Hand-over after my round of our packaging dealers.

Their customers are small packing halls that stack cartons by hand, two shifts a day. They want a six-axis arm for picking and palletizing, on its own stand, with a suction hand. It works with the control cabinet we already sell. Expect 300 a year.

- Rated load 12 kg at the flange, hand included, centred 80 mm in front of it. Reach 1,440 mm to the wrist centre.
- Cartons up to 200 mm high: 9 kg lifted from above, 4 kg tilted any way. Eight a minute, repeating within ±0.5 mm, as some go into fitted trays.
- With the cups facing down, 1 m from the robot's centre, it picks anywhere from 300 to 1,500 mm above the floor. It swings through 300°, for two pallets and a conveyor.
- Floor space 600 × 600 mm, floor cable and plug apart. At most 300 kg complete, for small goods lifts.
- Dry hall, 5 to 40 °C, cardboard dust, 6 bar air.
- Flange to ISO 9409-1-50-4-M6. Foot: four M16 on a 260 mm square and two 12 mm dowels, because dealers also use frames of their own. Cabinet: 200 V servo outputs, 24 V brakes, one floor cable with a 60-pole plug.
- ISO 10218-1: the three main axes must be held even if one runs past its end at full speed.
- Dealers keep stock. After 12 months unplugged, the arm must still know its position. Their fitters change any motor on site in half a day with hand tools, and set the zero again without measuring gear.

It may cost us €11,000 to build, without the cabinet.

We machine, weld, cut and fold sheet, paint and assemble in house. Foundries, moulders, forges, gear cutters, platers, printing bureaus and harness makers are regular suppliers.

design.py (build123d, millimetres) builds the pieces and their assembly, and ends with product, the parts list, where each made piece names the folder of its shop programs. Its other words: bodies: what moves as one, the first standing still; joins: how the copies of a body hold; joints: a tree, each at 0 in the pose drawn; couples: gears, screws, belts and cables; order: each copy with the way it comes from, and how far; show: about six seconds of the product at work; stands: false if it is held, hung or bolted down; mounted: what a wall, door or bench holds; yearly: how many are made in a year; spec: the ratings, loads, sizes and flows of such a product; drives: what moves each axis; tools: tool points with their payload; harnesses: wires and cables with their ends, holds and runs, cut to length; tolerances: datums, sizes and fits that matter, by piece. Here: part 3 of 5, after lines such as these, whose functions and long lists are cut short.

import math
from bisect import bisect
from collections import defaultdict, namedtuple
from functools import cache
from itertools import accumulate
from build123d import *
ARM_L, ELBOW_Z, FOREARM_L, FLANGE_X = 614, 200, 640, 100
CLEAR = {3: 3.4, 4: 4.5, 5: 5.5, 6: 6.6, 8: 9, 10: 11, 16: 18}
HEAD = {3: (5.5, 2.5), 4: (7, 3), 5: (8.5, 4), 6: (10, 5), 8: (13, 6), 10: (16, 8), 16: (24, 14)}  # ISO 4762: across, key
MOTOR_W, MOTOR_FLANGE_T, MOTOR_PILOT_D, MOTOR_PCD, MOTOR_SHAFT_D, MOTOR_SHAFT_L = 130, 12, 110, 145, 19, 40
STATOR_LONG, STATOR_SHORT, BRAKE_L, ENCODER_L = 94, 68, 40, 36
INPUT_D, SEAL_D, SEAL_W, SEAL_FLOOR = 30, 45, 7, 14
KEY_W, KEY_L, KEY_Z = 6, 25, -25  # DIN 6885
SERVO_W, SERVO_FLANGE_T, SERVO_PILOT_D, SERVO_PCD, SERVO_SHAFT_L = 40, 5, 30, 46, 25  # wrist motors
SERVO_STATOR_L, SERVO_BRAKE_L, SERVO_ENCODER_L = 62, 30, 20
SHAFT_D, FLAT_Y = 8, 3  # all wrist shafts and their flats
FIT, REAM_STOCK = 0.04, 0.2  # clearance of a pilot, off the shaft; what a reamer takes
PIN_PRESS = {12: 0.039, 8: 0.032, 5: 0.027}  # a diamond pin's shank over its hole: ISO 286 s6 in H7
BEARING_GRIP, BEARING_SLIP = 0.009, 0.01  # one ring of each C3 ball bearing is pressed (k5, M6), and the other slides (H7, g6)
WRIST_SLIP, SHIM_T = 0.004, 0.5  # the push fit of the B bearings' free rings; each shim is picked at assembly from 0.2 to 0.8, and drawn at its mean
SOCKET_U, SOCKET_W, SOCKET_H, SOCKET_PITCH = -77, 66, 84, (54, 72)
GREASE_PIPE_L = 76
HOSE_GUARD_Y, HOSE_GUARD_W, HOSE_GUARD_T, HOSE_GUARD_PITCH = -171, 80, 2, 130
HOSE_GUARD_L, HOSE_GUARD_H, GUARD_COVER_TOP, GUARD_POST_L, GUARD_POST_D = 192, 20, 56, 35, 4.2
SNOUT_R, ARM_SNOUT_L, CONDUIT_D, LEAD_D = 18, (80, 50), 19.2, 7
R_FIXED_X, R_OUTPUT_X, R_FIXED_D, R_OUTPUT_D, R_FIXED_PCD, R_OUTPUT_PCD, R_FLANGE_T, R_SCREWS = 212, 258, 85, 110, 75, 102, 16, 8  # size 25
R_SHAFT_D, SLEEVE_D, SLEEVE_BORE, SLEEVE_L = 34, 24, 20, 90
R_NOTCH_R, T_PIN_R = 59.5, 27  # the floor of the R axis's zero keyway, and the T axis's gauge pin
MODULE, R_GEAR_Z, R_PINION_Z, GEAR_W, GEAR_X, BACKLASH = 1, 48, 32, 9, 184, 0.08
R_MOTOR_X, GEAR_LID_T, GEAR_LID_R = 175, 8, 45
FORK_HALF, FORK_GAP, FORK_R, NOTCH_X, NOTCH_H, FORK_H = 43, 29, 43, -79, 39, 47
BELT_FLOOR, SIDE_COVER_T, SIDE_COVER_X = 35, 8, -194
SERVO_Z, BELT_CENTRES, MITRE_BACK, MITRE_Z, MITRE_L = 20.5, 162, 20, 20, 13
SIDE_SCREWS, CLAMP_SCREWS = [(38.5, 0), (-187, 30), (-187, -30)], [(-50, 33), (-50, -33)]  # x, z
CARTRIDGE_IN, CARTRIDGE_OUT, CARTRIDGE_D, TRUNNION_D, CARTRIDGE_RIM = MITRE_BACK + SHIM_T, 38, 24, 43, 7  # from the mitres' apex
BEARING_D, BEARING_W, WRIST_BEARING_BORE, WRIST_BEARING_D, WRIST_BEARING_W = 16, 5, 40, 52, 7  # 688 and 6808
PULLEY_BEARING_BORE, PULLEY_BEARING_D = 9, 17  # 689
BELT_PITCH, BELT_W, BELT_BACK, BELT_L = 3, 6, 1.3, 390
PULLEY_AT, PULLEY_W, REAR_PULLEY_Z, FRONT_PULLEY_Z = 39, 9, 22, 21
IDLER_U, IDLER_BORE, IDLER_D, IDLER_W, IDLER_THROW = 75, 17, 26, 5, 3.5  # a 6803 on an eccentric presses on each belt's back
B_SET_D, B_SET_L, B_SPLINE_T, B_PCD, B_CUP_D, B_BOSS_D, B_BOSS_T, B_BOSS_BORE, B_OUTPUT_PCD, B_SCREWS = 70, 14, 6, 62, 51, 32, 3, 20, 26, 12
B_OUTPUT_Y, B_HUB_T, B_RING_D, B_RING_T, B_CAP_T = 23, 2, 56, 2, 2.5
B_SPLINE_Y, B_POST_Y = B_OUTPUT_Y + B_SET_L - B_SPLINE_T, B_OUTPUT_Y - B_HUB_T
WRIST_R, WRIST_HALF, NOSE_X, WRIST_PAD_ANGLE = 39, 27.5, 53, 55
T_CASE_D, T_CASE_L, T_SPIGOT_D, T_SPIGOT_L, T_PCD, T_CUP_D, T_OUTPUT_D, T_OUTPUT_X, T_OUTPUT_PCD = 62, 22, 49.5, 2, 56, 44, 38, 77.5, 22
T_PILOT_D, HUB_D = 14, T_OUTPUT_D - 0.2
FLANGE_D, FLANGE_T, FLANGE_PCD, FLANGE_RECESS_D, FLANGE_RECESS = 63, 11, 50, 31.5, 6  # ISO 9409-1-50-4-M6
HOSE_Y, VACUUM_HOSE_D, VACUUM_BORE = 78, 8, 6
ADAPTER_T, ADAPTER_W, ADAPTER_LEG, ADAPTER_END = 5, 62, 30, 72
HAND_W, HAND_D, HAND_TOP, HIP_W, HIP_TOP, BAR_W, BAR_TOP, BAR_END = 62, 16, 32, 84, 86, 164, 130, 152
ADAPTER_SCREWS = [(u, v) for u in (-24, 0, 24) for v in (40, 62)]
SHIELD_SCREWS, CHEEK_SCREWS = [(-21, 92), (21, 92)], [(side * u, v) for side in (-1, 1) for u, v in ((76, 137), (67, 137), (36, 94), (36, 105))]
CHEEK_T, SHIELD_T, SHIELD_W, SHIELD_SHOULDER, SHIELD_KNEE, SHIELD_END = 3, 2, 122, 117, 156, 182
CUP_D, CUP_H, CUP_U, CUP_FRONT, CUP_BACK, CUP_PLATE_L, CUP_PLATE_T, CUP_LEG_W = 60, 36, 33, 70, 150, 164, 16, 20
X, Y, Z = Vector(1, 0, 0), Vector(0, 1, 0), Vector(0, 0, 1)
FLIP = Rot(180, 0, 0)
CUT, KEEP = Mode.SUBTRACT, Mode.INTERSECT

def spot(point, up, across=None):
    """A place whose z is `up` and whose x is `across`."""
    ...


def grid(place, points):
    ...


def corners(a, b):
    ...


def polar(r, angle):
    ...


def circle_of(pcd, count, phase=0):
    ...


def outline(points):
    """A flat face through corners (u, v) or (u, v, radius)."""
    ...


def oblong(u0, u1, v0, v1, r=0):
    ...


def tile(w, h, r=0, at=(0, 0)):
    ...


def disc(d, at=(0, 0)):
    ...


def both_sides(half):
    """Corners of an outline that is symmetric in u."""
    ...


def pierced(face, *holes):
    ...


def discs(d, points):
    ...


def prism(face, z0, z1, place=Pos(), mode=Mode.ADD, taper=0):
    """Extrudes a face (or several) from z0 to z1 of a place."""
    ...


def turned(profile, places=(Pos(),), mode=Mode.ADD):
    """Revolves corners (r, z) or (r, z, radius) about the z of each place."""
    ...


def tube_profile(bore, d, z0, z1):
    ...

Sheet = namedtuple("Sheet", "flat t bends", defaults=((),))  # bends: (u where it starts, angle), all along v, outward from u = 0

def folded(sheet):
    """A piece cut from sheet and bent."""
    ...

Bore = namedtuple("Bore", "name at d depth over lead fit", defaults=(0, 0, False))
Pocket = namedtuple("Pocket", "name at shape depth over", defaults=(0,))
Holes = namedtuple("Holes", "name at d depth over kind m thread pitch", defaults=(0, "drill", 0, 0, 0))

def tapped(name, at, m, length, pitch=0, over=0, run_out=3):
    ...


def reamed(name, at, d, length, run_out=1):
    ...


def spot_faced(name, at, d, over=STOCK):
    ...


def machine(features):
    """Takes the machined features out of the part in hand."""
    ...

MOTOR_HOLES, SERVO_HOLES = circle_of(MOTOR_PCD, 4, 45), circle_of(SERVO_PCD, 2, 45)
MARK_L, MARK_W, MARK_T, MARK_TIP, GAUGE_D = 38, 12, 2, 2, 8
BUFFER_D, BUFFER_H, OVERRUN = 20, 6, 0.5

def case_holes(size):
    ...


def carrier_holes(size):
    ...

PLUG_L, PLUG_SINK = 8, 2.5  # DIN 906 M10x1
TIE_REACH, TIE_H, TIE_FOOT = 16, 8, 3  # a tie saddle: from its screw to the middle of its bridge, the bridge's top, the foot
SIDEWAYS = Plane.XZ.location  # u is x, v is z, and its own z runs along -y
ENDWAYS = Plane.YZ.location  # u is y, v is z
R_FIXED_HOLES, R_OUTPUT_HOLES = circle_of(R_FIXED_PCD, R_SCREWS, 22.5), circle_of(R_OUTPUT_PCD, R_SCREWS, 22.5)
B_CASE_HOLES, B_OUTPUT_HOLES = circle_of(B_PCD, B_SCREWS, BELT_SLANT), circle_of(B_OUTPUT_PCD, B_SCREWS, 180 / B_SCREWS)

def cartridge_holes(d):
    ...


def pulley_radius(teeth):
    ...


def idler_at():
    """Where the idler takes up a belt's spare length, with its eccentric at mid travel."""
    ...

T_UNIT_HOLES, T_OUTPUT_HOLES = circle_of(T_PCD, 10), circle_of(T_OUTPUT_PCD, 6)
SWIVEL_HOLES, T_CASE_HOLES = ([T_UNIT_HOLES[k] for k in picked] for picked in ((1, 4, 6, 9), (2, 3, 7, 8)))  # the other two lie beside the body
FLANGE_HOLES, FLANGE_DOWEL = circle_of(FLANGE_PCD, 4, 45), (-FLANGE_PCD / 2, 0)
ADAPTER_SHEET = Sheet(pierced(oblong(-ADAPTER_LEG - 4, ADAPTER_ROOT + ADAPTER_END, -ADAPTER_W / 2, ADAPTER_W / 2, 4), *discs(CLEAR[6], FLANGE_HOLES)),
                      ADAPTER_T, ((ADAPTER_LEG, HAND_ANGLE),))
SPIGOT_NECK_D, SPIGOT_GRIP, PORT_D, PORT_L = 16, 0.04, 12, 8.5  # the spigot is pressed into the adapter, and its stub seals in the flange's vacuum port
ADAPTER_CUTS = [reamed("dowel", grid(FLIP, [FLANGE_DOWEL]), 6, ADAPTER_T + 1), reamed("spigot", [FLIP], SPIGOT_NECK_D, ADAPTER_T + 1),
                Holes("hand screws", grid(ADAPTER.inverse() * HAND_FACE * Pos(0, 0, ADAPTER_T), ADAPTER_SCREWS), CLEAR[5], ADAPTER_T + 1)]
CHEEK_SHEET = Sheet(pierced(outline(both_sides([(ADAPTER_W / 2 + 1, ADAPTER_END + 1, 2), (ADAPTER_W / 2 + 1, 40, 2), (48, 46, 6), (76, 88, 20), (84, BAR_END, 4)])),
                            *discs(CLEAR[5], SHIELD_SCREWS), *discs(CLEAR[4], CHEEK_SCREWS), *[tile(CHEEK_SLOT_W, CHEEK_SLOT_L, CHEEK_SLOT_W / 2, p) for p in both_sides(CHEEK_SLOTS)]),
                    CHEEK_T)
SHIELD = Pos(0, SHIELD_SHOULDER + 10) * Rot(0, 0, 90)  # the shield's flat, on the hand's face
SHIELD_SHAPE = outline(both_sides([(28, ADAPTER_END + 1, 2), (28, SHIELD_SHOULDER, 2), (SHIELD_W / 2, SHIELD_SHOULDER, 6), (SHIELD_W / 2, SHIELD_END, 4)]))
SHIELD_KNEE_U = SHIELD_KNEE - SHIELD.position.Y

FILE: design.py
SHIELD_SHEET = Sheet(SHIELD.inverse() * pierced(SHIELD_SHAPE, *discs(CLEAR[5], SHIELD_SCREWS)), SHIELD_T, ((SHIELD_KNEE_U, 30), (SHIELD_KNEE_U + 13, -30)))
HAND_SHAPE = outline(both_sides([(HAND_W / 2, HAND_TOP, 2), (HAND_W / 2, HIP_TOP - 11, 11), (HIP_W / 2, HIP_TOP, 4), (HIP_W / 2, BAR_TOP, 11), (BAR_W / 2, BAR_TOP, 2), (BAR_W / 2, BAR_END, 2)]))
HAND_SIDE_SCREWS = [spot((HAND_W / 2, v, -HAND_D / 2), X) for v in (46, 56)]  # for a sensor's bracket
CUP_PLATE = spot((0, BAR_END, 0), Y)  # its v runs back from the hand's face, and its z down
CUP_PLATE_SCREWS = [(u, HAND_D / 2) for u in (-36, -12, 12, 36)]
HAND_CUTS = [tapped("adapter and shield screws", grid(Pos(), ADAPTER_SCREWS + SHIELD_SCREWS), 5, 9.5), tapped("cheek screws", grid(Pos(), CHEEK_SCREWS), 4, 8.5),
             tapped("side screws", HAND_SIDE_SCREWS, 4, 8), tapped("cup plate screws", grid(CUP_PLATE, CUP_PLATE_SCREWS), 6, 16)]
CUP_EDGE, CUP_THREAD = CUP_U + CUP_LEG_W / 2, 5
CUP_PLATE_SHAPE = outline(both_sides([(CUP_EDGE, 0, 2), (CUP_EDGE, CUP_PLATE_L, 2), (CUP_EDGE - CUP_LEG_W, CUP_PLATE_L, 2), (CUP_EDGE - CUP_LEG_W, CUP_FRONT + 10, 11)]))
CUPS, HAND_PORT = grid(Pos(0, 0, CUP_PLATE_T), [(u, v) for u in (-CUP_U, CUP_U) for v in (CUP_FRONT, CUP_BACK)]), Pos(0, CUP_FRONT) * FLIP
GALLERIES = [spot((-CUP_EDGE, CUP_FRONT, CUP_PLATE_T / 2), -X), *[spot((u, CUP_PLATE_L, CUP_PLATE_T / 2), Y) for u in (-CUP_U, CUP_U)]]
CUP_PLATE_CUTS = [Holes("screws", grid(Pos(0, 0, CUP_PLATE_T), CUP_PLATE_SCREWS), CLEAR[6], CUP_PLATE_T + 0.5),
                  Pocket("window", Pos(0, 0, CUP_PLATE_T), oblong(-27, 27, HAND_D + 4, CUP_FRONT - 10, 11), CUP_PLATE_T + 0.5),
                  tapped("cup ports", CUPS, 10, 6.5, 1, run_out=1.6), tapped("vacuum port", [HAND_PORT], 10, 7.5, 1, run_out=1.6),
                  Holes("cross gallery", GALLERIES[:1], 7, CUP_EDGE + CUP_U, 0, "tap", 8, 5.5, 1), Holes("leg galleries", GALLERIES[1:], 7, CUP_PLATE_L - CUP_FRONT, 0, "tap", 8, 6, 1)]


def make_hand_adapter():
    with BuildPart() as piece:
        add(folded(ADAPTER_SHEET))
        machine(ADAPTER_CUTS)
    return piece.part


def make_hand_body():
    with BuildPart() as piece:
        prism(HAND_SHAPE, -HAND_D, 0)
        machine(HAND_CUTS)
    return piece.part


def make_cup_plate():
    with BuildPart() as piece:
        prism(CUP_PLATE_SHAPE, 0, CUP_PLATE_T)
        machine(CUP_PLATE_CUTS)
    return piece.part


def make_hand_cheek():
    return folded(CHEEK_SHEET)


def make_hand_shield():
    return folded(SHIELD_SHEET)


# ================================================================ turned pieces of the wrist drives
def cartridge_outside(d):
    r, rim = (d - FIT / 2) / 2, d / 2 + CARTRIDGE_RIM
    nose = min(r, (WRIST_BEARING_BORE - WRIST_SLIP) / 2)  # the trunnion's nose slides into the wrist bearing, and a shim lies under its flange
    shoulder, seat = ([(nose, WRIST_HALF), (r, WRIST_HALF)], BELT_FLOOR + SHIM_T) if nose < r else ([], BELT_FLOOR)
    return [(nose - 0.5, CARTRIDGE_IN), (nose, CARTRIDGE_IN + 0.5), *shoulder, (r, seat), (rim, seat), (rim, CARTRIDGE_OUT)]


CARTRIDGE_LAND = 14


def bearing_seat(d, depth=BEARING_W):
    """Corners (r, depth) of the seat of a ring that slides."""
    r = (d + BEARING_SLIP) / 2
    return [(r + 0.3, 0), (r, 0.3), (r, depth), (CARTRIDGE_LAND / 2, depth)]


INNER_SEAT = [(r, CARTRIDGE_IN + t) for r, t in bearing_seat(BEARING_D)]
OUTER_SEAT = [(r, CARTRIDGE_OUT - t) for r, t in bearing_seat(PULLEY_BEARING_D)]


def cartridge_cuts(d):
    return [Holes("flange screws", grid(Pos(0, 0, CARTRIDGE_OUT), cartridge_holes(d)), CLEAR[3], 4)]


def bearing_cartridge(d):
    """Holds the two bearings of a mitre shaft; z runs from the mitres' apex."""
    with BuildPart() as piece:
        turned([*cartridge_outside(d), *OUTER_SEAT, *reversed(INNER_SEAT)])
        machine(cartridge_cuts(d))
    return piece.part


def make_cartridge():
    return bearing_cartridge(CARTRIDGE_D)


def make_trunnion():
    return bearing_cartridge(TRUNNION_D)


# This shim is picked 0.05 thinner than the gap that is left with the play taken up, so that the trunnion's screws preload both B bearings against each other.
TRUNNION_SHIM = Sheet(pierced(disc(TRUNNION_D + 2 * CARTRIDGE_RIM), disc(TRUNNION_D + 0.4), *discs(CLEAR[3], cartridge_holes(TRUNNION_D))), SHIM_T)


def make_trunnion_shim():
    return folded(TRUNNION_SHIM)


# The shaft steps down toward the mitre, so that each bearing is pressed over its own seat only.
SHAFT_IN, SHAFT_OUT, COLLAR_D, JOURNAL_R = MITRE_BACK - MITRE_L, PULLEY_AT + PULLEY_W, 10, (SHAFT_D + BEARING_GRIP) / 2
WHEEL_SEAT_R, PULLEY_JOURNAL_R, SHAFT_STEP = (SHAFT_D - BEARING_SLIP) / 2, (PULLEY_BEARING_BORE + BEARING_GRIP) / 2, CARTRIDGE_OUT - BEARING_W + 0.3
SPACER_BORE, SPACER_D, SPACER_L = 8.1, 10.8, CARTRIDGE_OUT - CARTRIDGE_IN - 2 * BEARING_W
SHAFT_NOSE = [(WHEEL_SEAT_R - 0.4, SHAFT_IN), (WHEEL_SEAT_R, SHAFT_IN + 0.4), (WHEEL_SEAT_R, CARTRIDGE_IN), (JOURNAL_R, CARTRIDGE_IN + 0.5), (JOURNAL_R, SHAFT_STEP),
              (PULLEY_JOURNAL_R, SHAFT_STEP + 0.5), (PULLEY_JOURNAL_R, CARTRIDGE_OUT), (SPACER_D / 2, CARTRIDGE_OUT)]
SHAFT_TAIL = [(JOURNAL_R - 0.4, SHAFT_OUT), (JOURNAL_R, SHAFT_OUT - 0.4), (JOURNAL_R, PULLEY_AT), (SPACER_D / 2, PULLEY_AT)]
SHAFT_FLAT = spot((JOURNAL_R, 0, 0), X, Z)
SHAFT_CUTS = [Pocket("gear flat", SHAFT_FLAT, oblong(SHAFT_IN - 4, CARTRIDGE_IN - 0.1, -8, 8, 3.5), JOURNAL_R - FLAT_Y),
              Pocket("pulley flat", SHAFT_FLAT, oblong(PULLEY_AT + 1, SHAFT_OUT + 4, -8, 8, 3.5), JOURNAL_R - FLAT_Y),
              tapped("end screw", [Pos(0, 0, SHAFT_OUT)], 3, 8, run_out=1.6)]


def make_mitre_shaft():
    with BuildPart() as piece:
        turned([(0, SHAFT_IN), *SHAFT_NOSE, *reversed(SHAFT_TAIL), (0, SHAFT_OUT)])
        machine(SHAFT_CUTS)
    return piece.part


def make_bearing_spacer():
    """Takes the press between a mitre shaft's inner rings. Spacers are sorted by length, and each cartridge gets the one that leaves it 0.01 of end play."""
    return make_ring(SPACER_BORE, SPACER_D, SPACER_L)


# The B set's own pieces; z runs outward from the forearm's axis. The ring carries the wrist's left bearing, the hub centres the flexspline on the wrist body,
# and hub and cap carry the wave generator's two bearings. Once the wrist's bearings are preloaded, a shim in the cap sets these to 0.05 of end play.
B_BEARING_Y, B_CAP_Y, B_SET_R = B_POST_Y - WRIST_BEARING_W, B_OUTPUT_Y + B_SET_L, (B_SET_D - FIT) / 2
B_INPUT_BEARINGS = (B_OUTPUT_Y, B_CAP_Y + B_CAP_T - 1 - SHIM_T - BEARING_W)
B_RING_R, B_SEAT_R, B_HUB_R = (B_RING_D - FIT / 2) / 2, (WRIST_BEARING_D + WRIST_SLIP) / 2, (B_BOSS_BORE - FIT / 2) / 2
B_RING_OUTSIDE = [(B_RING_R - 0.4, B_BEARING_Y), (B_RING_R, B_BEARING_Y + 0.4), (B_RING_R, B_SPLINE_Y - B_RING_T), (B_SET_R - 0.3, B_SPLINE_Y - B_RING_T), (B_SET_R - 0.3, B_SPLINE_Y)]
B_RING_SEAT = [(B_SEAT_R + 0.4, B_BEARING_Y), (B_SEAT_R, B_BEARING_Y + 0.4), (B_SEAT_R, B_POST_Y), (24.5, B_POST_Y)]
B_RING_ROOM = [(B_CUP_D / 2 + 1, B_SPLINE_Y), (B_CUP_D / 2 + 1, B_POST_Y + 1.5), (24.5, B_POST_Y + 1.5)]
B_HUB_FOOT = [(B_HUB_R, B_POST_Y - 2.5), (B_HUB_R, B_POST_Y), (B_BOSS_D / 2, B_POST_Y)]
B_HUB_NECK = [(B_HUB_R - 0.3, B_OUTPUT_Y + BEARING_W), (B_HUB_R, B_OUTPUT_Y + BEARING_W - 0.3), (B_HUB_R, B_OUTPUT_Y), (B_BOSS_D / 2, B_OUTPUT_Y)]
B_HUB_SEAT = [(r, B_OUTPUT_Y + BEARING_W - t) for r, t in bearing_seat(BEARING_D)]
B_CAP_OUTSIDE = [(11, B_INPUT_BEARINGS[1]), (11, B_CAP_Y), (B_SET_R - 0.4, B_CAP_Y), (B_SET_R, B_CAP_Y + 0.4), (B_SET_R, B_CAP_Y + B_CAP_T)]
B_CAP_SEAT = [(r, B_INPUT_BEARINGS[1] + t) for r, t in bearing_seat(BEARING_D, BEARING_W + SHIM_T)]
B_RING_CUTS, B_HUB_CUTS, B_CAP_CUTS = ([Holes("screws", grid(Pos(0, 0, top), holes), CLEAR[3], 3)]
                                       for top, holes in ((B_SPLINE_Y, B_CASE_HOLES), (B_OUTPUT_Y, B_OUTPUT_HOLES), (B_CAP_Y + B_CAP_T, B_CASE_HOLES)))


def make_b_ring():
    with BuildPart() as piece:
        turned([*B_RING_OUTSIDE, *B_RING_ROOM, *reversed(B_RING_SEAT)])
        machine(B_RING_CUTS)
    return piece.part


def make_b_hub():
    with BuildPart() as piece:
        turned([*B_HUB_FOOT, *reversed(B_HUB_NECK), *B_HUB_SEAT, (CARTRIDGE_LAND / 2, B_HUB_FOOT[0][1])])
        machine(B_HUB_CUTS)
    return piece.part


def make_b_cap():
    with BuildPart() as piece:
        turned([*B_CAP_OUTSIDE, (CARTRIDGE_LAND / 2, B_CAP_Y + B_CAP_T), *reversed(B_CAP_SEAT)])
        machine(B_CAP_CUTS)
    return piece.part


IDLER_SEAT = PULLEY_AT + (PULLEY_W - IDLER_W) / 2 - BELT_FLOOR
ECCENTRIC_L, ECCENTRIC_R, ECCENTRIC_SINK = IDLER_SEAT + IDLER_W, (IDLER_BORE + BEARING_GRIP) / 2, 2
ECCENTRIC_PROFILE = [(ECCENTRIC_R - 0.4, ECCENTRIC_L), (ECCENTRIC_R, ECCENTRIC_L - 0.4), (ECCENTRIC_R, IDLER_SEAT), (9.5, IDLER_SEAT), (9.5, 0)]
ECCENTRIC_CUTS = [spot_faced("screw head", [Pos(IDLER_THROW, 0, ECCENTRIC_L - ECCENTRIC_SINK)], 7.5, ECCENTRIC_SINK),
                  Holes("tommy hole", [Pos(-4.5, 0, ECCENTRIC_L)], 3, 5), Holes("screw", [Pos(IDLER_THROW, 0, ECCENTRIC_L)], CLEAR[4], ECCENTRIC_L + 0.5)]


def make_idler_eccentric():
    with BuildPart() as piece:
        turned([(0, ECCENTRIC_L), *ECCENTRIC_PROFILE, (0, 0)])
        machine(ECCENTRIC_CUTS)
    return piece.part


# The gear is keyed to the hollow shaft, and the pinion has a D-bore for the motor's flat; their set screws only keep them from sliding.
Gear = namedtuple("Gear", "teeth bore hub_d length screw screw_angle")
R_GEAR, R_PINION = Gear(R_GEAR_Z, R_SHAFT_D, 45, 19, 4, 90), Gear(R_PINION_Z, SHAFT_D, 17, 16, 3, 0)
R_KEY_W, R_KEY_L, R_KEYWAY_R = 4, 14, R_SHAFT_D / 2 + 1.8  # DIN 6885
R_KEY = spot((R_SHAFT_D / 2 - 2.5, 0, R_GEAR.length / 2), X, Z)
PINION_RELIEF = Holes("relief for the shaft's round part", [FLIP], SHAFT_D + 0.2, R_PINION.length - MITRE_L)


def involute_outline(teeth):
    pitch_r, angle = MODULE * teeth / 2, math.radians(20)
    base_r, root_r, tip_r = pitch_r * math.cos(angle), pitch_r - 1.25 * MODULE, pitch_r + MODULE

    def half_tooth(r):
        roll = math.acos(min(base_r / r, 1))
        return math.degrees((math.pi * MODULE / 2 - BACKLASH) / (2 * pitch_r) + math.tan(angle) - angle - math.tan(roll) + roll)

    edges = []
    for k in range(teeth):
        rise, fall = ([polar(r, 360 * k / teeth + side * half_tooth(r)) for r in (root_r, pitch_r, tip_r)] for side in (-1, 1))
        edges += [Edge.make_three_point_arc(*rise), Edge.make_line(rise[2], fall[2]), Edge.make_three_point_arc(*fall[::-1]),
                  Edge.make_line(fall[0], polar(root_r, 360 * (k + 1) / teeth - half_tooth(root_r)))]
    return Face(Wire(edges))


def gear_screw(gear):
    return Rot(0, 0, gear.screw_angle) * spot((gear.hub_d / 2, 0, (GEAR_W + gear.length) / 2), X)


def gear_cuts(gear):
    return [tapped("set screw", [gear_screw(gear)], gear.screw, (gear.hub_d - gear.bore) / 2 + 2)]


R_GEAR_BORE = [(R_SHAFT_D / 2 + 0.4, R_GEAR.length), (R_SHAFT_D / 2, R_GEAR.length - 0.4), (R_SHAFT_D / 2, 0)]


def gear_blank(gear):
    prism(involute_outline(gear.teeth), 0, GEAR_W)
    prism(disc(gear.hub_d), GEAR_W, gear.length)
    machine(gear_cuts(gear))


def make_r_gear():
    with BuildPart() as piece:
        gear_blank(R_GEAR)
        turned([(0, R_GEAR.length), *R_GEAR_BORE, (0, 0)], mode=CUT)
        prism(oblong(0, R_KEYWAY_R, -R_KEY_W / 2, R_KEY_W / 2), 0, R_GEAR.length, mode=CUT)
    return piece.part


def make_r_pinion():
    with BuildPart() as piece:
        gear_blank(R_PINION)
        prism(d_bore(), 0, R_PINION.length, mode=CUT)
        machine([PINION_RELIEF])
    return piece.part


SLEEVE_RIM_D, SLEEVE_RIM_T, SLEEVE_GRIP, BUSH_L = 32, 30, 0.08, 12
SLEEVE_NECK, SLEEVE_BARB_D = 12, SLEEVE_D + 0.7  # the barb springs out behind the reducer's flange
SLEEVE_PROFILE = [(SLEEVE_D / 2 - 0.8, -SLEEVE_L), (SLEEVE_D / 2 - 0.3, 0.5 - SLEEVE_L), (SLEEVE_D / 2 - 0.3, -SLEEVE_NECK - 4),
                  (SLEEVE_BARB_D / 2, -SLEEVE_NECK - 1), (SLEEVE_BARB_D / 2, -SLEEVE_NECK), ((SLEEVE_D + SLEEVE_GRIP) / 2, -SLEEVE_NECK),
                  ((SLEEVE_D + SLEEVE_GRIP) / 2, 0), (SLEEVE_RIM_D / 2, 0), (SLEEVE_RIM_D / 2, SLEEVE_RIM_T)]


def make_wire_sleeve():
    with BuildPart() as piece:
        turned([(SLEEVE_BORE / 2, -SLEEVE_L), *SLEEVE_PROFILE, (SLEEVE_BORE / 2 + 2, SLEEVE_RIM_T), (SLEEVE_BORE / 2, SLEEVE_RIM_T - 2)])
    return piece.part


# The flange's hub turns in the swivel ring between two O-rings, and so takes the vacuum across the T axis. Half of the channel is cut in each,
# and six holes lead from it to the middle: from the ejector to the cup plate the way is nowhere under 26 mm2.
HUB_END, SWIVEL_X, SWIVEL_L, SWIVEL_FLATS, SWIVEL_WAY_D, SWIVEL_SINK = T_OUTPUT_X - FLANGE_X, NOSE_X + T_CASE_L, 13.5, 47, 2.8, 3.2
CHANNEL_Z, CHANNEL_W, CHANNEL_IN, CHANNEL_OUT, GROOVE_D, GROOVE_W, SWIVEL_CORD = -17, 3, 32, 43, 35.5, 2, 1.5
SWIVEL_SEALS = (CHANNEL_Z - 3.5, CHANNEL_Z + 3.5)
SWIVEL_COAT, SWIVEL_MOUTH = 0.04, 0.5  # the O-rings run on polished hard anodising; the chamfer at the bore's mouth clears the T reducer's output
SWIVEL_BORE = T_OUTPUT_D + SWIVEL_COAT  # as turned: half of the coat grows into the bore
SEAL_LEAD, SEAL_LEAD_ANGLE = 0.4, 20  # ISO 3601-2: at each edge that an O-ring is pushed over, with its corners polished round

SEAL_LEAD_L = SEAL_LEAD / math.tan(math.radians(SEAL_LEAD_ANGLE))
PORT_BOSS_R, PORT_BOSS_W, PORT_BOSS_L = 40, 18, 16  # its flat face takes the fitting's sealing ring
FLANGE_RIM = [(HUB_D / 2 - 0.4, HUB_END), (HUB_D / 2, HUB_END + 0.4), (HUB_D / 2, -FLANGE_T), (FLANGE_D / 2 - 0.5, -FLANGE_T), (FLANGE_D / 2, 0.5 - FLANGE_T),
              (FLANGE_D / 2, -0.5), (FLANGE_D / 2 - 0.5, 0)]
FLANGE_FLOOR, FLANGE_SINK = Pos(0, 0, -FLANGE_RECESS), 4.2
PORT_LEAD = [(PORT_D / 2 + SEAL_LEAD, -FLANGE_RECESS), (PORT_D / 2 - SEAL_LEAD, -FLANGE_RECESS - 2 * SEAL_LEAD_L)]
FLANGE_CUTS = [Bore("centring recess", Pos(), FLANGE_RECESS_D, FLANGE_RECESS, lead=0.5, fit=True), tapped("tool screws", grid(Pos(), FLANGE_HOLES), 6, FLANGE_T + 2),
               reamed("dowel", grid(Pos(), [FLANGE_DOWEL]), 6, FLANGE_T + 1), reamed("vacuum port", [FLANGE_FLOOR], PORT_D, PORT_L, 0.55),
               spot_faced("output screw heads", grid(FLANGE_FLOOR * Pos(0, 0, -FLANGE_SINK), T_OUTPUT_HOLES), 7.5, FLANGE_SINK),
               Holes("output screws", grid(FLANGE_FLOOR, T_OUTPUT_HOLES), CLEAR[4], -HUB_END - 5), reamed("T gauge pin", [Pos(0, T_PIN_R)], GAUGE_D / 2, FLANGE_T + 1),
               Bore("output pilot", Pos(0, 0, HUB_END) * FLIP, T_PILOT_D, 2.5, lead=0.4, fit=True),
               Holes("vacuum well", [FLANGE_FLOOR], PORT_D - 1, CHANNEL_W / 2 + 0.2 - CHANNEL_Z - FLANGE_RECESS, kind="flat"),
               *[Holes("vacuum way", [spot((u, v, CHANNEL_Z), (u, v, 0), Z)], SWIVEL_WAY_D, 12) for u, v in circle_of(CHANNEL_IN, 6, 30)]]
SWIVEL_PORT = spot((-PORT_BOSS_R, 0, FLANGE_X + CHANNEL_Z - SWIVEL_X), -X)
SWIVEL_LEAD = [(FLANGE_D / 2 + 1, PORT_BOSS_L), (FLANGE_D / 2 + 1, SWIVEL_L), (SWIVEL_BORE / 2 + SEAL_LEAD, SWIVEL_L), (SWIVEL_BORE / 2, SWIVEL_L - SEAL_LEAD_L)]
CHANNEL_EDGE = SWIVEL_PORT.position.Z - CHANNEL_W / 2  # the inner O-ring crosses the channel, and enters the bore again here
CHANNEL_LEAD = [(SWIVEL_BORE / 2 + SEAL_LEAD, CHANNEL_EDGE), (SWIVEL_BORE / 2 - SEAL_LEAD, CHANNEL_EDGE - 2 * SEAL_LEAD_L)]
SWIVEL_FLOOR = T_SPIGOT_L + 0.2
SWIVEL_PILOT = [(T_SPIGOT_D / 2 + 0.3, 0), (T_SPIGOT_D / 2, 0.3), (T_SPIGOT_D / 2, SWIVEL_FLOOR),  # centres it on the T reducer
                (SWIVEL_BORE / 2 + SWIVEL_MOUTH, SWIVEL_FLOOR), (SWIVEL_BORE / 2, SWIVEL_FLOOR + SWIVEL_MOUTH)]
SWIVEL_CUTS = [spot_faced("fitting's seat", [SWIVEL_PORT], 25, 1),
               *[Pocket("screw head's room", Pos(0, 0, SWIVEL_L) * Rot(0, 0, math.degrees(math.atan2(v, u))), oblong(T_PCD / 2 - 3.5, T_PCD / 2 + 8, -3.5, 3.5, 3.2), SWIVEL_SINK)
                 for u, v in SWIVEL_HOLES],
               reamed("T gauge pin", [Pos(T_PIN_R, 0, SWIVEL_L)], GAUGE_D / 2, 7, run_out=0),
               Holes("screws", grid(Pos(0, 0, SWIVEL_L - SWIVEL_SINK), SWIVEL_HOLES), CLEAR[3], SWIVEL_L - 2),
               tapped("vacuum port", [SWIVEL_PORT], 10, 7.5, 1), Holes("vacuum way", [SWIVEL_PORT], 9, PORT_BOSS_R - CHANNEL_OUT / 2 + 1, kind="flat")]
SPIGOT_END, SPIGOT_SEAL, SPIGOT_GROOVE_D = 1 - FLANGE_RECESS - PORT_L, -FLANGE_RECESS - PORT_L / 2, PORT_D - 2.4
SPIGOT_STUB = [(PORT_D / 2 - 0.5, SPIGOT_END), (PORT_D / 2 - 0.05, SPIGOT_END + 0.5), (PORT_D / 2 - 0.05, 0.5 - FLANGE_RECESS), (FLANGE_RECESS_D / 2 - 0.5, 0.5 - FLANGE_RECESS),
               ((FLANGE_RECESS_D - FIT / 2) / 2, 1 - FLANGE_RECESS), ((FLANGE_RECESS_D - FIT / 2) / 2, 0)]
SPIGOT_NECK = [(SPIGOT_NECK_D / 2 - 0.5, ADAPTER_T), ((SPIGOT_NECK_D + SPIGOT_GRIP) / 2, ADAPTER_T - 0.5), ((SPIGOT_NECK_D + SPIGOT_GRIP) / 2, 0)]
SPIGOT_PORT = Pos(0, 0, ADAPTER_T)
SPIGOT_CUTS = [tapped("nipple", [SPIGOT_PORT], 10, 7.5, 1, run_out=1.5), Holes("vacuum way", [SPIGOT_PORT], 7, ADAPTER_T - SPIGOT_END + 1)]


def lead_in(cone):
    turned([(0, cone[0][1]), *cone, (0, cone[1][1])], mode=CUT)


def make_tool_flange():
    with BuildPart() as piece:
        turned([(0, HUB_END), *FLANGE_RIM, (0, 0)])
        turned(tube_profile(GROOVE_D, HUB_D + 1, -GROOVE_W / 2, GROOVE_W / 2), [Pos(0, 0, z) for z in SWIVEL_SEALS], CUT)
        turned(tube_profile(CHANNEL_IN, CHANNEL_OUT, -CHANNEL_W / 2, CHANNEL_W / 2), [Pos(0, 0, CHANNEL_Z)], CUT)
        lead_in(PORT_LEAD)
        machine(FLANGE_CUTS)
    return piece.part


def swivel_shape():
    """The ring between its two flats, with the port's boss."""
    with BuildSketch() as shape:
        Circle(T_CASE_D / 2)
        add(oblong(-PORT_BOSS_R - 1, 0, -PORT_BOSS_W / 2, PORT_BOSS_W / 2))
        fillet([v for v in shape.vertices() if -PORT_BOSS_R < v.X < 0], 6.5)
        Rectangle(3 * PORT_BOSS_R, SWIVEL_FLATS, mode=KEEP)
    return shape.face()


def make_swivel_ring():
    shape = swivel_shape()
    with BuildPart() as piece:
        prism(shape, 0, PORT_BOSS_L)
        turned([(0, 0), (0, PORT_BOSS_L), *SWIVEL_LEAD, *reversed(SWIVEL_PILOT)], mode=CUT)
        turned(tube_profile(CHANNEL_IN, CHANNEL_OUT, -CHANNEL_W / 2, CHANNEL_W / 2), [Pos(0, 0, SWIVEL_PORT.position.Z)], CUT)
        lead_in(CHANNEL_LEAD)
        machine(SWIVEL_CUTS)
    return piece.part


def make_centring_spigot():
    with BuildPart() as piece:
        turned([(0, SPIGOT_END), *SPIGOT_STUB, *reversed(SPIGOT_NECK), (0, ADAPTER_T)])
        turned(tube_profile(SPIGOT_GROOVE_D, PORT_D, -GROOVE_W / 2, GROOVE_W / 2), [Pos(0, 0, SPIGOT_SEAL)], CUT)
        machine(SPIGOT_CUTS)
    return piece.part


# The hose holder stands on the right side cover; u is up, v outward.
HOLDER_L, HOLDER_FOOT, HOLDER_V, HOLDER_CANT = 24, 11, HOSE_Y - FORK_HALF - SIDE_COVER_T, 20
HOSE_WAY = Pos(0, HOLDER_V) * Rot(-HOLDER_CANT, 0, 0)  # leads the hose away from the wrist
HOLDER_SHAPE = outline(both_sides([(38, 0, 0), (38, HOLDER_FOOT, 2), (19, HOLDER_FOOT, 7), (19, HOLDER_V + 20, 12)]))
HOLDER_CUTS = [Holes("hose bore", [HOSE_WAY * Pos(0, 0, 17)], round(CONDUIT_D), 34),
               *[Pocket("slit", face * Pos(0, 0, HOLDER_L / 2), oblong(-24, -3, -1.9, 1.9, 1.6), HOLDER_L / 2 + 0.5) for face in (Pos(0, HOLDER_V), Pos(0, HOLDER_V) * FLIP)],
               Holes("screws", [spot((z, 0, 0), -Y) for _, z in CLAMP_SCREWS], CLEAR[3], HOLDER_FOOT + 1)]


def make_hose_holder():
    with BuildPart() as piece:
        prism(HOLDER_SHAPE, -HOLDER_L / 2, HOLDER_L / 2)
        machine(HOLDER_CUTS)
    return piece.part


# ================================================================ bought: main drives
POWER_SCREWS, ENCODER_SCREWS, PLUG_FLANGE_T = corners(26, 26), [(-10, -8), (10, 8)], 4
ENCODER_SOCKET = spot((49, 0, 20), X, -Y)
POWER_TAIL, ENCODER_TAIL = spot((30, 0, 12), X), spot((22, 0, 9), X)  # where the leads leave the angled plugs


def power_socket(length):
    return spot((MOTOR_W / 2 + 3, 0, length - 16), X, Z)


def make_stator(length):
    """Flange, frame and winding of a 130 mm servo motor; z runs from its face toward the encoder."""
    half = MOTOR_W / 2
    with BuildPart() as piece:
        prism((tile(MOTOR_W, MOTOR_W) & disc(165)).face(), 0, MOTOR_FLANGE_T)
        prism(pierced(tile(MOTOR_W, MOTOR_W), *[tile(54, 54, 12, p) for p in corners(MOTOR_W, MOTOR_W)]), MOTOR_FLANGE_T, length - 38)
        prism(disc(MOTOR_W - 4), MOTOR_FLANGE_T, length)
        turned(tube_profile(MOTOR_W - 6, MOTOR_W, length - 36, length - 35), mode=CUT)  # the end shield's seam
        prism(discs(13, circle_of(MOTOR_W, 4, 27)), MOTOR_FLANGE_T, length - 14)  # tie bolts
        prism(discs(8, circle_of(MOTOR_W + 2, 4, 27)), length - 14, length - 10)
        prism(oblong(half - 8, half + 3, -17, 17, 2), length - 32, length)  # power socket
        turned([(0, -5), (MOTOR_PILOT_D / 2 - 1, -5), ((MOTOR_PILOT_D - FIT) / 2, -4), ((MOTOR_PILOT_D - FIT) / 2, 0), (0, 0)])
        turned([(0, -5), (12.55, -5), (12.55, 12), (36, 12), (36, length - 8), (12.55, length - 8), (12.55, length), (0, length)], mode=CUT)
        prism(discs(CLEAR[8], MOTOR_HOLES), 0, MOTOR_FLANGE_T, mode=CUT)
        prism(discs(3, POWER_SCREWS), -7, 0, power_socket(length), CUT)
    return piece.part


def key_seat():
    return spot((MOTOR_SHAFT_D / 2 - 3.5, 0, KEY_Z), X, Z)


def make_rotor(length):
    r = MOTOR_SHAFT_D / 2
    with BuildPart() as piece:
        turned([(0, 16 - MOTOR_SHAFT_L), (2.5, 16 - MOTOR_SHAFT_L), (2.5, -MOTOR_SHAFT_L), (r - 0.5, -MOTOR_SHAFT_L), (r, 0.5 - MOTOR_SHAFT_L), (r, -6.5), (12.5, -6.5), (12.5, 12.1), (35.5, 12.1),
                (35.5, length - 8.1), (12.5, length - 8.1), (12.5, length + BRAKE_L - 2), (5, length + BRAKE_L - 2), (5, length + BRAKE_L + 14), (0, length + BRAKE_L + 14)])
        prism(tile(KEY_L, KEY_W, KEY_W / 2), 0, KEY_W, key_seat(), CUT)
    return piece.part


def make_key(width, length):
    with BuildPart() as piece:
        prism(tile(length, width, width / 2), 0, width)
    return piece.part


def make_brake():
    with BuildPart() as piece:
        turned([(12.6, 0), (57, 0), (57, 27, 2), (53, 28), (53, BRAKE_L, 3), (12.6, BRAKE_L)])
        prism([Rot(0, 0, 90 * i + 9 * j) * oblong(55, 63, -2, 2) for i in range(4) for j in range(-3, 4)], 0, 25)  # cooling fins
        prism([Rot(0, 0, 45 + 90 * i) * oblong(52, 63, -12, 12, 3) for i in range(4)], 0, 25)
    return piece.part


def make_encoder():
    with BuildPart() as piece:
        turned([(0, 16), (5.1, 16), (5.1, 0), (47, 0), (47, 12, 3), (36, ENCODER_L, 3), (0, ENCODER_L)])
        prism(outline([(-60, 0), (60, 0), (60, 11), (31, 11), (25, ENCODER_L + 1), (-25, ENCODER_L + 1), (-31, 11), (-60, 11)]), -60, 60, ENDWAYS, KEEP)
        prism(discs(12, circle_of(90, 4, 45)), 0, 13)
        prism([Pos(*p) * pierced(disc(7), hexagon(3)) for p in circle_of(94, 4, 45)], 12, 17)  # the cap's screws
        prism(tile(28, 24, 2), -24, 0, ENCODER_SOCKET)
        prism(discs(3, ENCODER_SCREWS), -7, 0, ENCODER_SOCKET, CUT)
    return piece.part


def make_power_plug():
    """Angled plug; z leaves the socket, the lead leaves along x."""
    with BuildPart() as piece:
        prism(tile(32, 32, 3), 0, 21)
        chamfer(piece.edges().group_by(Axis.Z)[-1], 2)
        turned([(0, -20), (8, -20), (8, -6), (6, 0), (0, 0)], [POWER_TAIL])
        prism([tile(14, 14, 3, p) for p in corners(32, 32)], PLUG_FLANGE_T, 22, mode=CUT)
        prism(discs(CLEAR[3], POWER_SCREWS), 0, PLUG_FLANGE_T, mode=CUT)
    return piece.part


def make_encoder_plug():
    with BuildPart() as piece:
        prism(tile(26, 22, 3), 0, 15)
        chamfer(piece.edges().group_by(Axis.Z)[-1], 2)
        turned([(0, -14), (4.5, -14), (4.5, -4), (3.5, 0), (0, 0)], [ENCODER_TAIL])
        prism([tile(13, 13, 3, (1.3 * u, 1.4 * v)) for u, v in ENCODER_SCREWS], PLUG_FLANGE_T, 16, mode=CUT)
        prism(discs(CLEAR[3], ENCODER_SCREWS), 0, PLUG_FLANGE_T, mode=CUT)
    return piece.part


ORING_CORD, ORING_Z = 2, -7


def make_cycloid_case(size):
    """Pin ring with the main bearings' outer races; z runs from its seat toward the output."""
    r, bore, groove = (size.spigot_d - FIT) / 2, size.carrier_d / 2 + 0.05, size.spigot_d / 2 - 0.8 * ORING_CORD
    with BuildPart() as piece:
        turned([(bore, -size.spigot_l), (r - 0.8, -size.spigot_l), (r, 0.8 - size.spigot_l), (r, ORING_Z - 1.35), (groove, ORING_Z - 1.35), (groove, ORING_Z + 1.35), (r, ORING_Z + 1.35),
                (r, 0), (size.flange_d / 2, 0), (size.flange_d / 2, size.flange_t), (r, size.flange_t), (r, size.case_l), (bore, size.case_l),
                (bore, 26), (bore + 4, 26), (bore + 4, 2), (bore, 2)])
        prism(discs(CLEAR[size.case_m], case_holes(size)), 0, size.flange_t, mode=CUT)
    return piece.part


def make_cycloid_carrier(size):
    """Output carrier with its cranks and discs; z runs from the output face toward the motor."""
    r, seat = (size.carrier_d - FIT) / 2, size.carrier_l
    with BuildPart() as piece:
        turned([(0, 0), (r - 0.8, 0), (r, 0.8), (r, seat - 25.9), (r + 4, seat - 25.9), (r + 4, seat - 2.1), (r, seat - 2.1), (r, seat + size.spigot_l - 2),
                (INPUT_D / 2 + 1, seat + size.spigot_l - 2), (INPUT_D / 2 + 1, 26), (10.5, 26), (10.5, 5), (0, 5)])
        prism(discs(size.carrier_m, carrier_holes(size)), 0, 20, mode=CUT)
    return piece.part


INPUT_END = -68


def make_input_gear():
    """The reducer's own input gear, bored and keyed for the motor."""
    r, bore = INPUT_D / 2, MOTOR_SHAFT_D / 2 + 0.01
    with BuildPart() as piece:
        turned([(bore, -6.5), (r, -6.5), (r, -47), (r - 1.5, -50), (10, -50), (10, INPUT_END), (2.75, INPUT_END), (2.75, -MOTOR_SHAFT_L), (bore, -MOTOR_SHAFT_L)])
        prism(oblong(0, MOTOR_SHAFT_D / 2 + 2.8, -KEY_W / 2, KEY_W / 2), -MOTOR_SHAFT_L, 0, mode=CUT)
    return piece.part


def make_shaft_seal():
    with BuildPart() as piece:
        turned([(SEAL_D / 2, 0), (SEAL_D / 2, SEAL_W), (INPUT_D / 2 + 1, SEAL_W), (INPUT_D / 2, 3), (INPUT_D / 2, 2), (INPUT_D / 2 + 2, 1), (INPUT_D / 2 + 2.5, SEAL_W - 2),
                (SEAL_D / 2 - 2, SEAL_W - 2), (SEAL_D / 2 - 2, 0)])
    return piece.part


def oring_bore(size):
    return size.spigot_d - 3


def make_oring(bore, cord):
    with BuildPart() as piece:
        Torus((bore + cord) / 2, cord / 2)
    return piece.part


# ================================================================ bought: wrist drives
SERVO_SHAPE = pierced(tile(SERVO_W, SERVO_W), *[tile(16, 16, 4, p) for p in corners(SERVO_W, SERVO_W)])
SERVO_L = SERVO_STATOR_L + SERVO_BRAKE_L + SERVO_ENCODER_L
SERVO_SOCKETS = {"motor": (-8, 3), "encoder": (7, 4)}  # u, and the poles in a row


def make_servo_stator():
    with BuildPart() as piece:
        prism(pierced(tile(SERVO_W, SERVO_W, 4), *discs(CLEAR[4], SERVO_HOLES)), 0, SERVO_FLANGE_T)
        prism(SERVO_SHAPE, SERVO_FLANGE_T, SERVO_STATOR_L)
        prism(disc(SERVO_PILOT_D - FIT), -2.5, 0)
        turned([(0, -3), (4.05, -3), (4.05, 8), (10.5, 8), (10.5, SERVO_STATOR_L - 6), (4.05, SERVO_STATOR_L - 6), (4.05, SERVO_STATOR_L), (0, SERVO_STATOR_L)], mode=CUT)
    return piece.part


def make_servo_rotor():
    r = SHAFT_D / 2
    with BuildPart() as piece:
        turned([(0, -SERVO_SHAFT_L), (r, -SERVO_SHAFT_L), (r, 8.1), (10, 8.1), (10, SERVO_STATOR_L - 6.1), (r, SERVO_STATOR_L - 6.1), (r, SERVO_L - 8), (0, SERVO_L - 8)])
        prism(oblong(FLAT_Y, 9, -5, 5), -SERVO_SHAFT_L, MITRE_L - SERVO_SHAFT_L, mode=CUT)  # the flat's end sets the mitre's mesh
    return piece.part


def make_servo_brake():
    with BuildPart() as piece:
        prism(pierced(SERVO_SHAPE, disc(SHAFT_D + 0.2)), 0, SERVO_BRAKE_L)
    return piece.part


def make_servo_encoder():
    with BuildPart() as piece:
        prism(SERVO_SHAPE, 0, SERVO_ENCODER_L)
        prism(disc(SHAFT_D + 0.2), 0, SERVO_ENCODER_L - 6, mode=CUT)
    return piece.part


R_UNIT_L = R_OUTPUT_X - R_FIXED_X


def make_r_spline():
    """Circular spline and inner race of the hollow unit; z runs forward from the bulkhead."""
    with BuildPart() as piece:
        turned([(R_SHAFT_D / 2 + 0.05, 0), ((R_FIXED_D - FIT) / 2, 0), ((R_FIXED_D - FIT) / 2, R_UNIT_L - 12.1), (31.5, R_UNIT_L - 12.1), (31.5, 8), (R_SHAFT_D / 2 + 0.05, 8)])
        prism(discs(4, R_FIXED_HOLES), 0, 10, mode=CUT)
    return piece.part


def make_r_output():
    """Flexspline with its flange, which is the crossed-roller bearing's outer race."""
    r, end = (R_OUTPUT_D - FIT) / 2, R_UNIT_L
    with BuildPart() as piece:
        turned([(SLEEVE_D / 2, end), (r, end), (r, end - R_FLANGE_T), (R_FIXED_D / 2 + 0.03, end - R_FLANGE_T), (R_FIXED_D / 2 + 0.03, end - 12), (31.3, end - 12), (31.3, 9), (30, 9),
                (30, end - 12), (SLEEVE_D / 2, end - 12)])
        prism(discs(CLEAR[4], R_OUTPUT_HOLES), 0, end, mode=CUT)
    return piece.part


def make_r_wave():
    r, rear, gear = R_SHAFT_D / 2 - 0.01, R_MOTOR_X - R_FIXED_X, GEAR_X - R_FIXED_X
    with BuildPart() as piece:
        turned([(13, rear), (INPUT_D / 2 - 1, rear), (INPUT_D / 2, rear + 1), (INPUT_D / 2, gear), (r, gear), (r, 8.1), (29.8, 8.1), (29.8, 20), (r, 20), (r, R_UNIT_L - 13), (13, R_UNIT_L - 13)])
        prism(oblong(r - 0.5, 30, -10, 10), gear, gear + R_GEAR.length, Rot(0, 0, R_GEAR.screw_angle), CUT)
        prism(tile(R_KEY_L, R_KEY_W, R_KEY_W / 2), 0, R_KEY_W, Pos(0, 0, gear) * R_KEY, CUT)
    return piece.part


def make_b_spline():
    with BuildPart() as piece:
        prism(pierced(disc(2 * B_SET_R), disc(B_CUP_D + 0.1), *discs(CLEAR[3], B_CASE_HOLES)), B_SPLINE_Y, B_CAP_Y)
    return piece.part


def make_b_output():
    r, boss = B_CUP_D / 2, B_BOSS_D / 2
    with BuildPart() as piece:
        turned([(B_BOSS_BORE / 2, 0), (boss, 0), (boss, 0.5), (r, 0.5), (r, B_SET_L - 0.5), (r - 0.9, B_SET_L - 0.5), (r - 0.9, 1.4), (boss, 1.4), (boss, B_BOSS_T), (B_BOSS_BORE / 2, B_BOSS_T)],
               [Pos(0, 0, B_OUTPUT_Y)])
        prism(discs(CLEAR[3], B_OUTPUT_HOLES), B_OUTPUT_Y, B_OUTPUT_Y + B_BOSS_T, mode=CUT)
    return piece.part


def make_b_wave():
    """The cam with its thin bearing, ordered in one with its shaft."""
    r, (inner, outer) = B_CUP_D / 2 - 1, B_INPUT_BEARINGS
    with BuildPart() as piece:
        turned([(0, inner), (JOURNAL_R, inner), (JOURNAL_R, inner + BEARING_W), (COLLAR_D / 2, inner + BEARING_W), (COLLAR_D / 2, B_SPLINE_Y - 1), (r, B_SPLINE_Y - 1), (r, B_CAP_Y - 1),
                (12, B_CAP_Y - 1), (12, outer - 1), (COLLAR_D / 2, outer - 1), (COLLAR_D / 2, outer), (JOURNAL_R, outer), (JOURNAL_R, SHAFT_OUT), (0, SHAFT_OUT)])
        prism(oblong(FLAT_Y, 9, -5, 5), PULLEY_AT + 1, SHAFT_OUT, mode=CUT)
    return piece.part


T_REAR, T_RACE = NOSE_X - T_SPIGOT_L, SWIVEL_X - 4
T_CAM_FACE = T_REAR + 6


def make_t_case():
    spigot, front = (T_SPIGOT_D - FIT) / 2, SWIVEL_X + T_SPIGOT_L
    with BuildPart() as piece:
        turned([(T_CUP_D / 2 + 0.03, T_REAR), (spigot, T_REAR), (spigot, NOSE_X), (T_CASE_D / 2, NOSE_X), (T_CASE_D / 2, SWIVEL_X), (spigot, SWIVEL_X), (spigot, front),
                (T_OUTPUT_D / 2 + 0.03, front), (T_OUTPUT_D / 2 + 0.03, T_RACE), (T_CUP_D / 2 + 0.03, T_RACE)])
        prism(discs(CLEAR[3], T_UNIT_HOLES), NOSE_X, SWIVEL_X, mode=CUT)
    return piece.part


def make_t_output():
    r, cup, pilot = (T_OUTPUT_D - FIT) / 2, (T_CUP_D - FIT) / 2, (T_PILOT_D - FIT) / 2
    with BuildPart() as piece:
        turned([(0, T_OUTPUT_X + 2), (pilot, T_OUTPUT_X + 2), (pilot, T_OUTPUT_X), (r, T_OUTPUT_X), (r, T_RACE - 0.1), (cup, T_RACE - 0.1), (cup, T_REAR + 0.5), (cup - 1, T_REAR + 0.5),
                (cup - 1, T_REAR + 12.5), (0, T_REAR + 12.5)])
        prism(discs(4, T_OUTPUT_HOLES), T_OUTPUT_X - 10, T_OUTPUT_X, mode=CUT)
    return piece.part


def d_bore():
    """Takes the torque from a shaft's flat by its shape; a set screw only keeps the wheel from sliding."""
    return pierced(disc(SHAFT_D + FIT / 2), oblong(FLAT_Y + FIT / 4, 9, -5, 5))


def make_t_wave():
    """The cam is ordered with a blind D-bore; a screw draws its floor onto the shaft's end, and so takes the 43 N with which the cup pulls."""
    r, bore, relief = T_CUP_D / 2 - 1.2, CLEAR[3] / 2, PULLEY_AT + 1.5
    with BuildPart() as piece:
        turned([(bore, relief), (6, relief), (6, CARTRIDGE_OUT + 0.5), (9, CARTRIDGE_OUT + 0.5), (9, T_REAR + 0.5), (r, T_REAR + 0.5), (r, T_CAM_FACE), (bore, T_CAM_FACE)])
        prism(d_bore(), PULLEY_AT, SHAFT_OUT, mode=CUT)
    return piece.part


MITRE_SCREW, PULLEY_SCREW = spot((FLAT_Y, 0, MITRE_BACK - 4.5), X), spot((FLAT_Y, 0, PULLEY_AT + PULLEY_W - 3.5), X)


def make_mitre_gear(phase):
    """Module 1, 20 teeth; z runs from the apex, and the first tooth stands `phase` degrees from the set screw."""
    r, lean, inner = MODULE * MITRE_Z / 2, math.sqrt(0.5), 0.7
    flank = [(-1.5, 0.87), (-0.6, 0.9), (0, 0.77), (0.55, 0.56), (1, 0.33)]  # height over the pitch cone, half width
    heel = [Vector(r + h * lean, w, r - h * lean) for h, w in flank + [(h, -w) for h, w in reversed(flank)]]
    tooth = Solid.make_loft([Wire.make_polygon([p * f for p in heel]) for f in (0.995, inner + 0.005)], ruled=True)
    root = (r - 1.25 * lean, r + 1.25 * lean)
    with BuildPart() as piece:
        turned([(0, 8.6), (root[0] * inner - 1, root[1] * inner + 1), (root[0] * inner, root[1] * inner), root, (8, 12), (8, MITRE_BACK - 0.5), (5, MITRE_BACK - 0.5),
                (5, MITRE_BACK), (0, MITRE_BACK)])
        prism(d_bore(), 0, MITRE_BACK, mode=CUT)
        add([Rot(0, 0, phase + 360 * k / MITRE_Z) * tooth for k in range(MITRE_Z)])
        prism(disc(3), -1, 10, MITRE_SCREW, CUT)
    return piece.part


def make_pulley(teeth, flanged):
    r = pulley_radius(teeth)
    with BuildPart() as piece:
        prism(pierced(disc(2 * r), d_bore(), *discs(1.8, circle_of(2 * r - 0.6, teeth))), PULLEY_AT + 1, PULLEY_AT + PULLEY_W - 1)
        for z in (PULLEY_AT, PULLEY_AT + PULLEY_W - 1) if flanged else ():
            prism(pierced(disc(2 * r + 4), disc(SHAFT_D + 0.2)), z, z + 1)
        prism(disc(3), -1, 20, PULLEY_SCREW, CUT)
    return piece.part


def make_belt():
    """From the rear pulley at the origin along x to the pulley on the B axis, and back under the idler; its teeth are left off"""
    def loop(grow):
        wheels = [(Vector(), pulley_radius(REAR_PULLEY_Z) + grow, -X), (X * BELT_CENTRES, pulley_radius(FRONT_PULLEY_Z) + grow, X), (idler_at().position, grow - BELT_BACK - IDLER_D / 2, Y)]
        spans = []
        for (p, r, _), (q, s, _) in zip(wheels, wheels[1:] + wheels[:1]):
            out = (q - p).normalized().rotate(Axis.Z, -math.degrees(math.acos((r - s) / (q - p).length)))
            spans.append((p + out * r, q + out * s))
        wraps = [Edge.make_three_point_arc(spans[k - 1][1], centre + side * r, spans[k][0]) for k, (centre, r, side) in enumerate(wheels)]
        return Face(Wire(wraps + [Edge.make_line(*span) for span in spans]))

    with BuildPart() as piece:
        prism(pierced(loop(BELT_BACK), loop(0)), PULLEY_AT + (PULLEY_W - BELT_W) / 2, PULLEY_AT + (PULLEY_W + BELT_W) / 2)
    return piece.part


# ================================================================ bought: fasteners and fittings
def make_ring(bore, d, width):
    with BuildPart() as piece:
        turned(tube_profile(bore, d, 0, width))
    return piece.part


def hexagon(across):
    return outline(circle_of(across / math.cos(math.pi / 6), 6))


@cache
def make_screw(m, length):
    across, key = HEAD[m]
    with BuildPart() as piece:
        turned([(0, -length), (m / 2 - 0.4, -length), (m / 2, 0.4 - length), (m / 2, 0), (across / 2, 0), (across / 2, 0.9 * m), (across / 2 - 0.09 * m, m), (0, m)])
        prism(hexagon(key), 0.45 * m, m, mode=CUT)
    return piece.part


def make_nut(m, across, height):
    with BuildPart() as piece:
        prism(pierced(hexagon(across), disc(m)), 0, height)
    return piece.part


def make_set_screw(m, length):
    with BuildPart() as piece:
        turned([(0, -length), (m / 2 - 0.5, -length), (m / 2, 0.5 - length), (m / 2, 0), (0, 0)])
        prism(hexagon(m / 2), -2, 0, mode=CUT)
    return piece.part


def make_dowel(d, length):
    with BuildPart() as piece:
        prism(disc(d), 0, length)
        chamfer(piece.edges().filter_by(GeomType.CIRCLE), 0.6)
    return piece.part


def make_diamond_pin(d, length, shank, play):
    """Round where it is pressed in. Its tip bears on two lands along y, a fifth of d wide, and so has 2.5 times its play each way along x"""
    r, tight, land = (d - play) / 2, (d + PIN_PRESS[d]) / 2, d / 5
    with BuildPart() as piece:
        turned([(0, shank), (r, shank), (r, length - 0.6), (r - 0.6, length), (0, length)])
        prism(outline(both_sides([(land / 2, -r), (0.4 * d, 0), (land / 2, r)])), shank, length, mode=KEEP)
        turned([(0, 0), (tight - 0.3, 0), (tight, 1), (tight, shank), (0, shank)])
    return piece.part


def make_fitting(m, shank, across, height, bore=0):
    """A gland, plug or coupling: thread below z = 0, hexagon and round nose above."""
    with BuildPart() as piece:
        prism(disc(m), -shank, 0)
        prism(hexagon(across), 0, min(height, 6))
        if height > 6:
            turned([(0, 6), (across / 2 - 0.5, 6), (across / 2 - 0.5, height, 2), (0, height)])
        if bore:
            prism(disc(bore), -shank, height, mode=CUT)
    return piece.part


def make_grease_pipe():
    """Brings the S reducer's inlet up beside the motor, under a nipple."""
    with BuildPart() as piece:
        prism(disc(10), -PLUG_L, GREASE_PIPE_L)
        prism(hexagon(14), GREASE_PIPE_L - 12, GREASE_PIPE_L)
        turned([(0, 0), (2.5, 0), (2.5, 4), (3.25, 6), (2, 9), (0, 9)], [Pos(0, 0, GREASE_PIPE_L)])
        prism(disc(5), -PLUG_L, GREASE_PIPE_L - 4, mode=CUT)
    return piece.part


def make_standoff(m, length):
    with BuildPart() as piece:
        prism(hexagon(HEAD[m][0]), 0, length)
        prism(disc(m), 1, length, mode=CUT)
        prism(disc(m), -2 * m, 0)
    return piece.part


def make_guard_post():
    knurl = (GUARD_POST_D + 0.1) / 2
    with BuildPart() as piece:
        turned([(0, -HOSE_GUARD_T), (knurl, -HOSE_GUARD_T), (knurl, 0), (2.5, 0), (2.5, GUARD_POST_L), (1.5, GUARD_POST_L), (1.5, GUARD_POST_L - 10), (0, GUARD_POST_L - 10)])
    return piece.part


def make_buffer():
    with BuildPart() as piece:
        turned([(0, -10), (3, -10), (3, 0), (BUFFER_D / 2, 0), (BUFFER_D / 2, BUFFER_H, 1), (0, BUFFER_H)])
    return piece.part


def make_tie_saddle():
    """The bundle lies along x on the bridge."""
    with BuildPart() as piece:
        prism(pierced(oblong(-7, 7, -5, TIE_REACH + 6, 2), disc(CLEAR[4], (0, TIE_REACH))), 0, TIE_FOOT)
        prism(oblong(-7, 7, -5, 5, 2), TIE_FOOT, TIE_H)
        prism(oblong(-3, 3, -6, 6), TIE_FOOT, TIE_H - 2, mode=CUT)
    return piece.part


SOCKET_T, SOCKET_RISE, SOCKET_REAR, SOCKET_NECK, HOOD_GAP = 4, 16, 8, tile(52, 60, 5), 4.5
SOCKET_BARBS = outline(both_sides([(26.6, -5), (26.6, -4), (26, -1)]))
BULKHEAD_L, BATTERY_T, NIPPLE_H, ROTARY_H = 10, 18, 18, 26


def make_base_socket():
    with BuildPart() as piece:
        prism(pierced(tile(SOCKET_W, SOCKET_H, 4), *discs(CLEAR[4], corners(*SOCKET_PITCH))), 0, SOCKET_T)
        prism(SOCKET_NECK, SOCKET_T, SOCKET_RISE)
        prism(SOCKET_BARBS, -8, 8, Pos(0, 0, SOCKET_RISE) * SIDEWAYS)
        prism(tile(38, 54, 4), -SOCKET_REAR, 0)
    return piece.part


HOOD_GLAND = spot((0, -12, 42), (0, -0.34, 0.94))
HOOD_GLAND_L, HOOD_DEPTH = 62, SOCKET_RISE - SOCKET_T - HOOD_GAP


def make_hood():
    with BuildPart() as piece:
        prism(outline([(-33, 0), (33, 0), (33, 52, 6), (10, 56, 4), (-33, 38, 4)]), -29, 29, ENDWAYS)
        chamfer(piece.edges().group_by(Axis.X)[0] + piece.edges().group_by(Axis.X)[-1], 2)
        prism(disc(22, (0, 18)), -32, 32, ENDWAYS)  # lock buttons
        turned([(0, 0), (19, 0), (19, HOOD_GLAND_L, 4), (0, HOOD_GLAND_L)], [HOOD_GLAND])
        for z in (10, 36):
            prism(hexagon(42), z, z + 16, HOOD_GLAND)
        prism(SOCKET_NECK, 0, HOOD_DEPTH, mode=CUT)
        prism(SOCKET_BARBS, -8.2, 8.2, Pos(0, 0, HOOD_DEPTH) * SIDEWAYS, CUT)  # the buttons' latches
    return piece.part


def make_user_socket():
    """Round socket for the tool signals, under its dust cap."""
    with BuildPart() as piece:
        turned([(0, -BULKHEAD_L), (10, -BULKHEAD_L), (10, 0), (19, 0), (19, 4), (17, 4), (17, 34, 6), (0, 34)])
    return piece.part


def make_battery():
    with BuildPart() as piece:
        prism(tile(54, 34, 6), 0, BATTERY_T)
    return piece.part


EJECTOR_L, EJECTOR_W, EJECTOR_H = 100, 66, 54
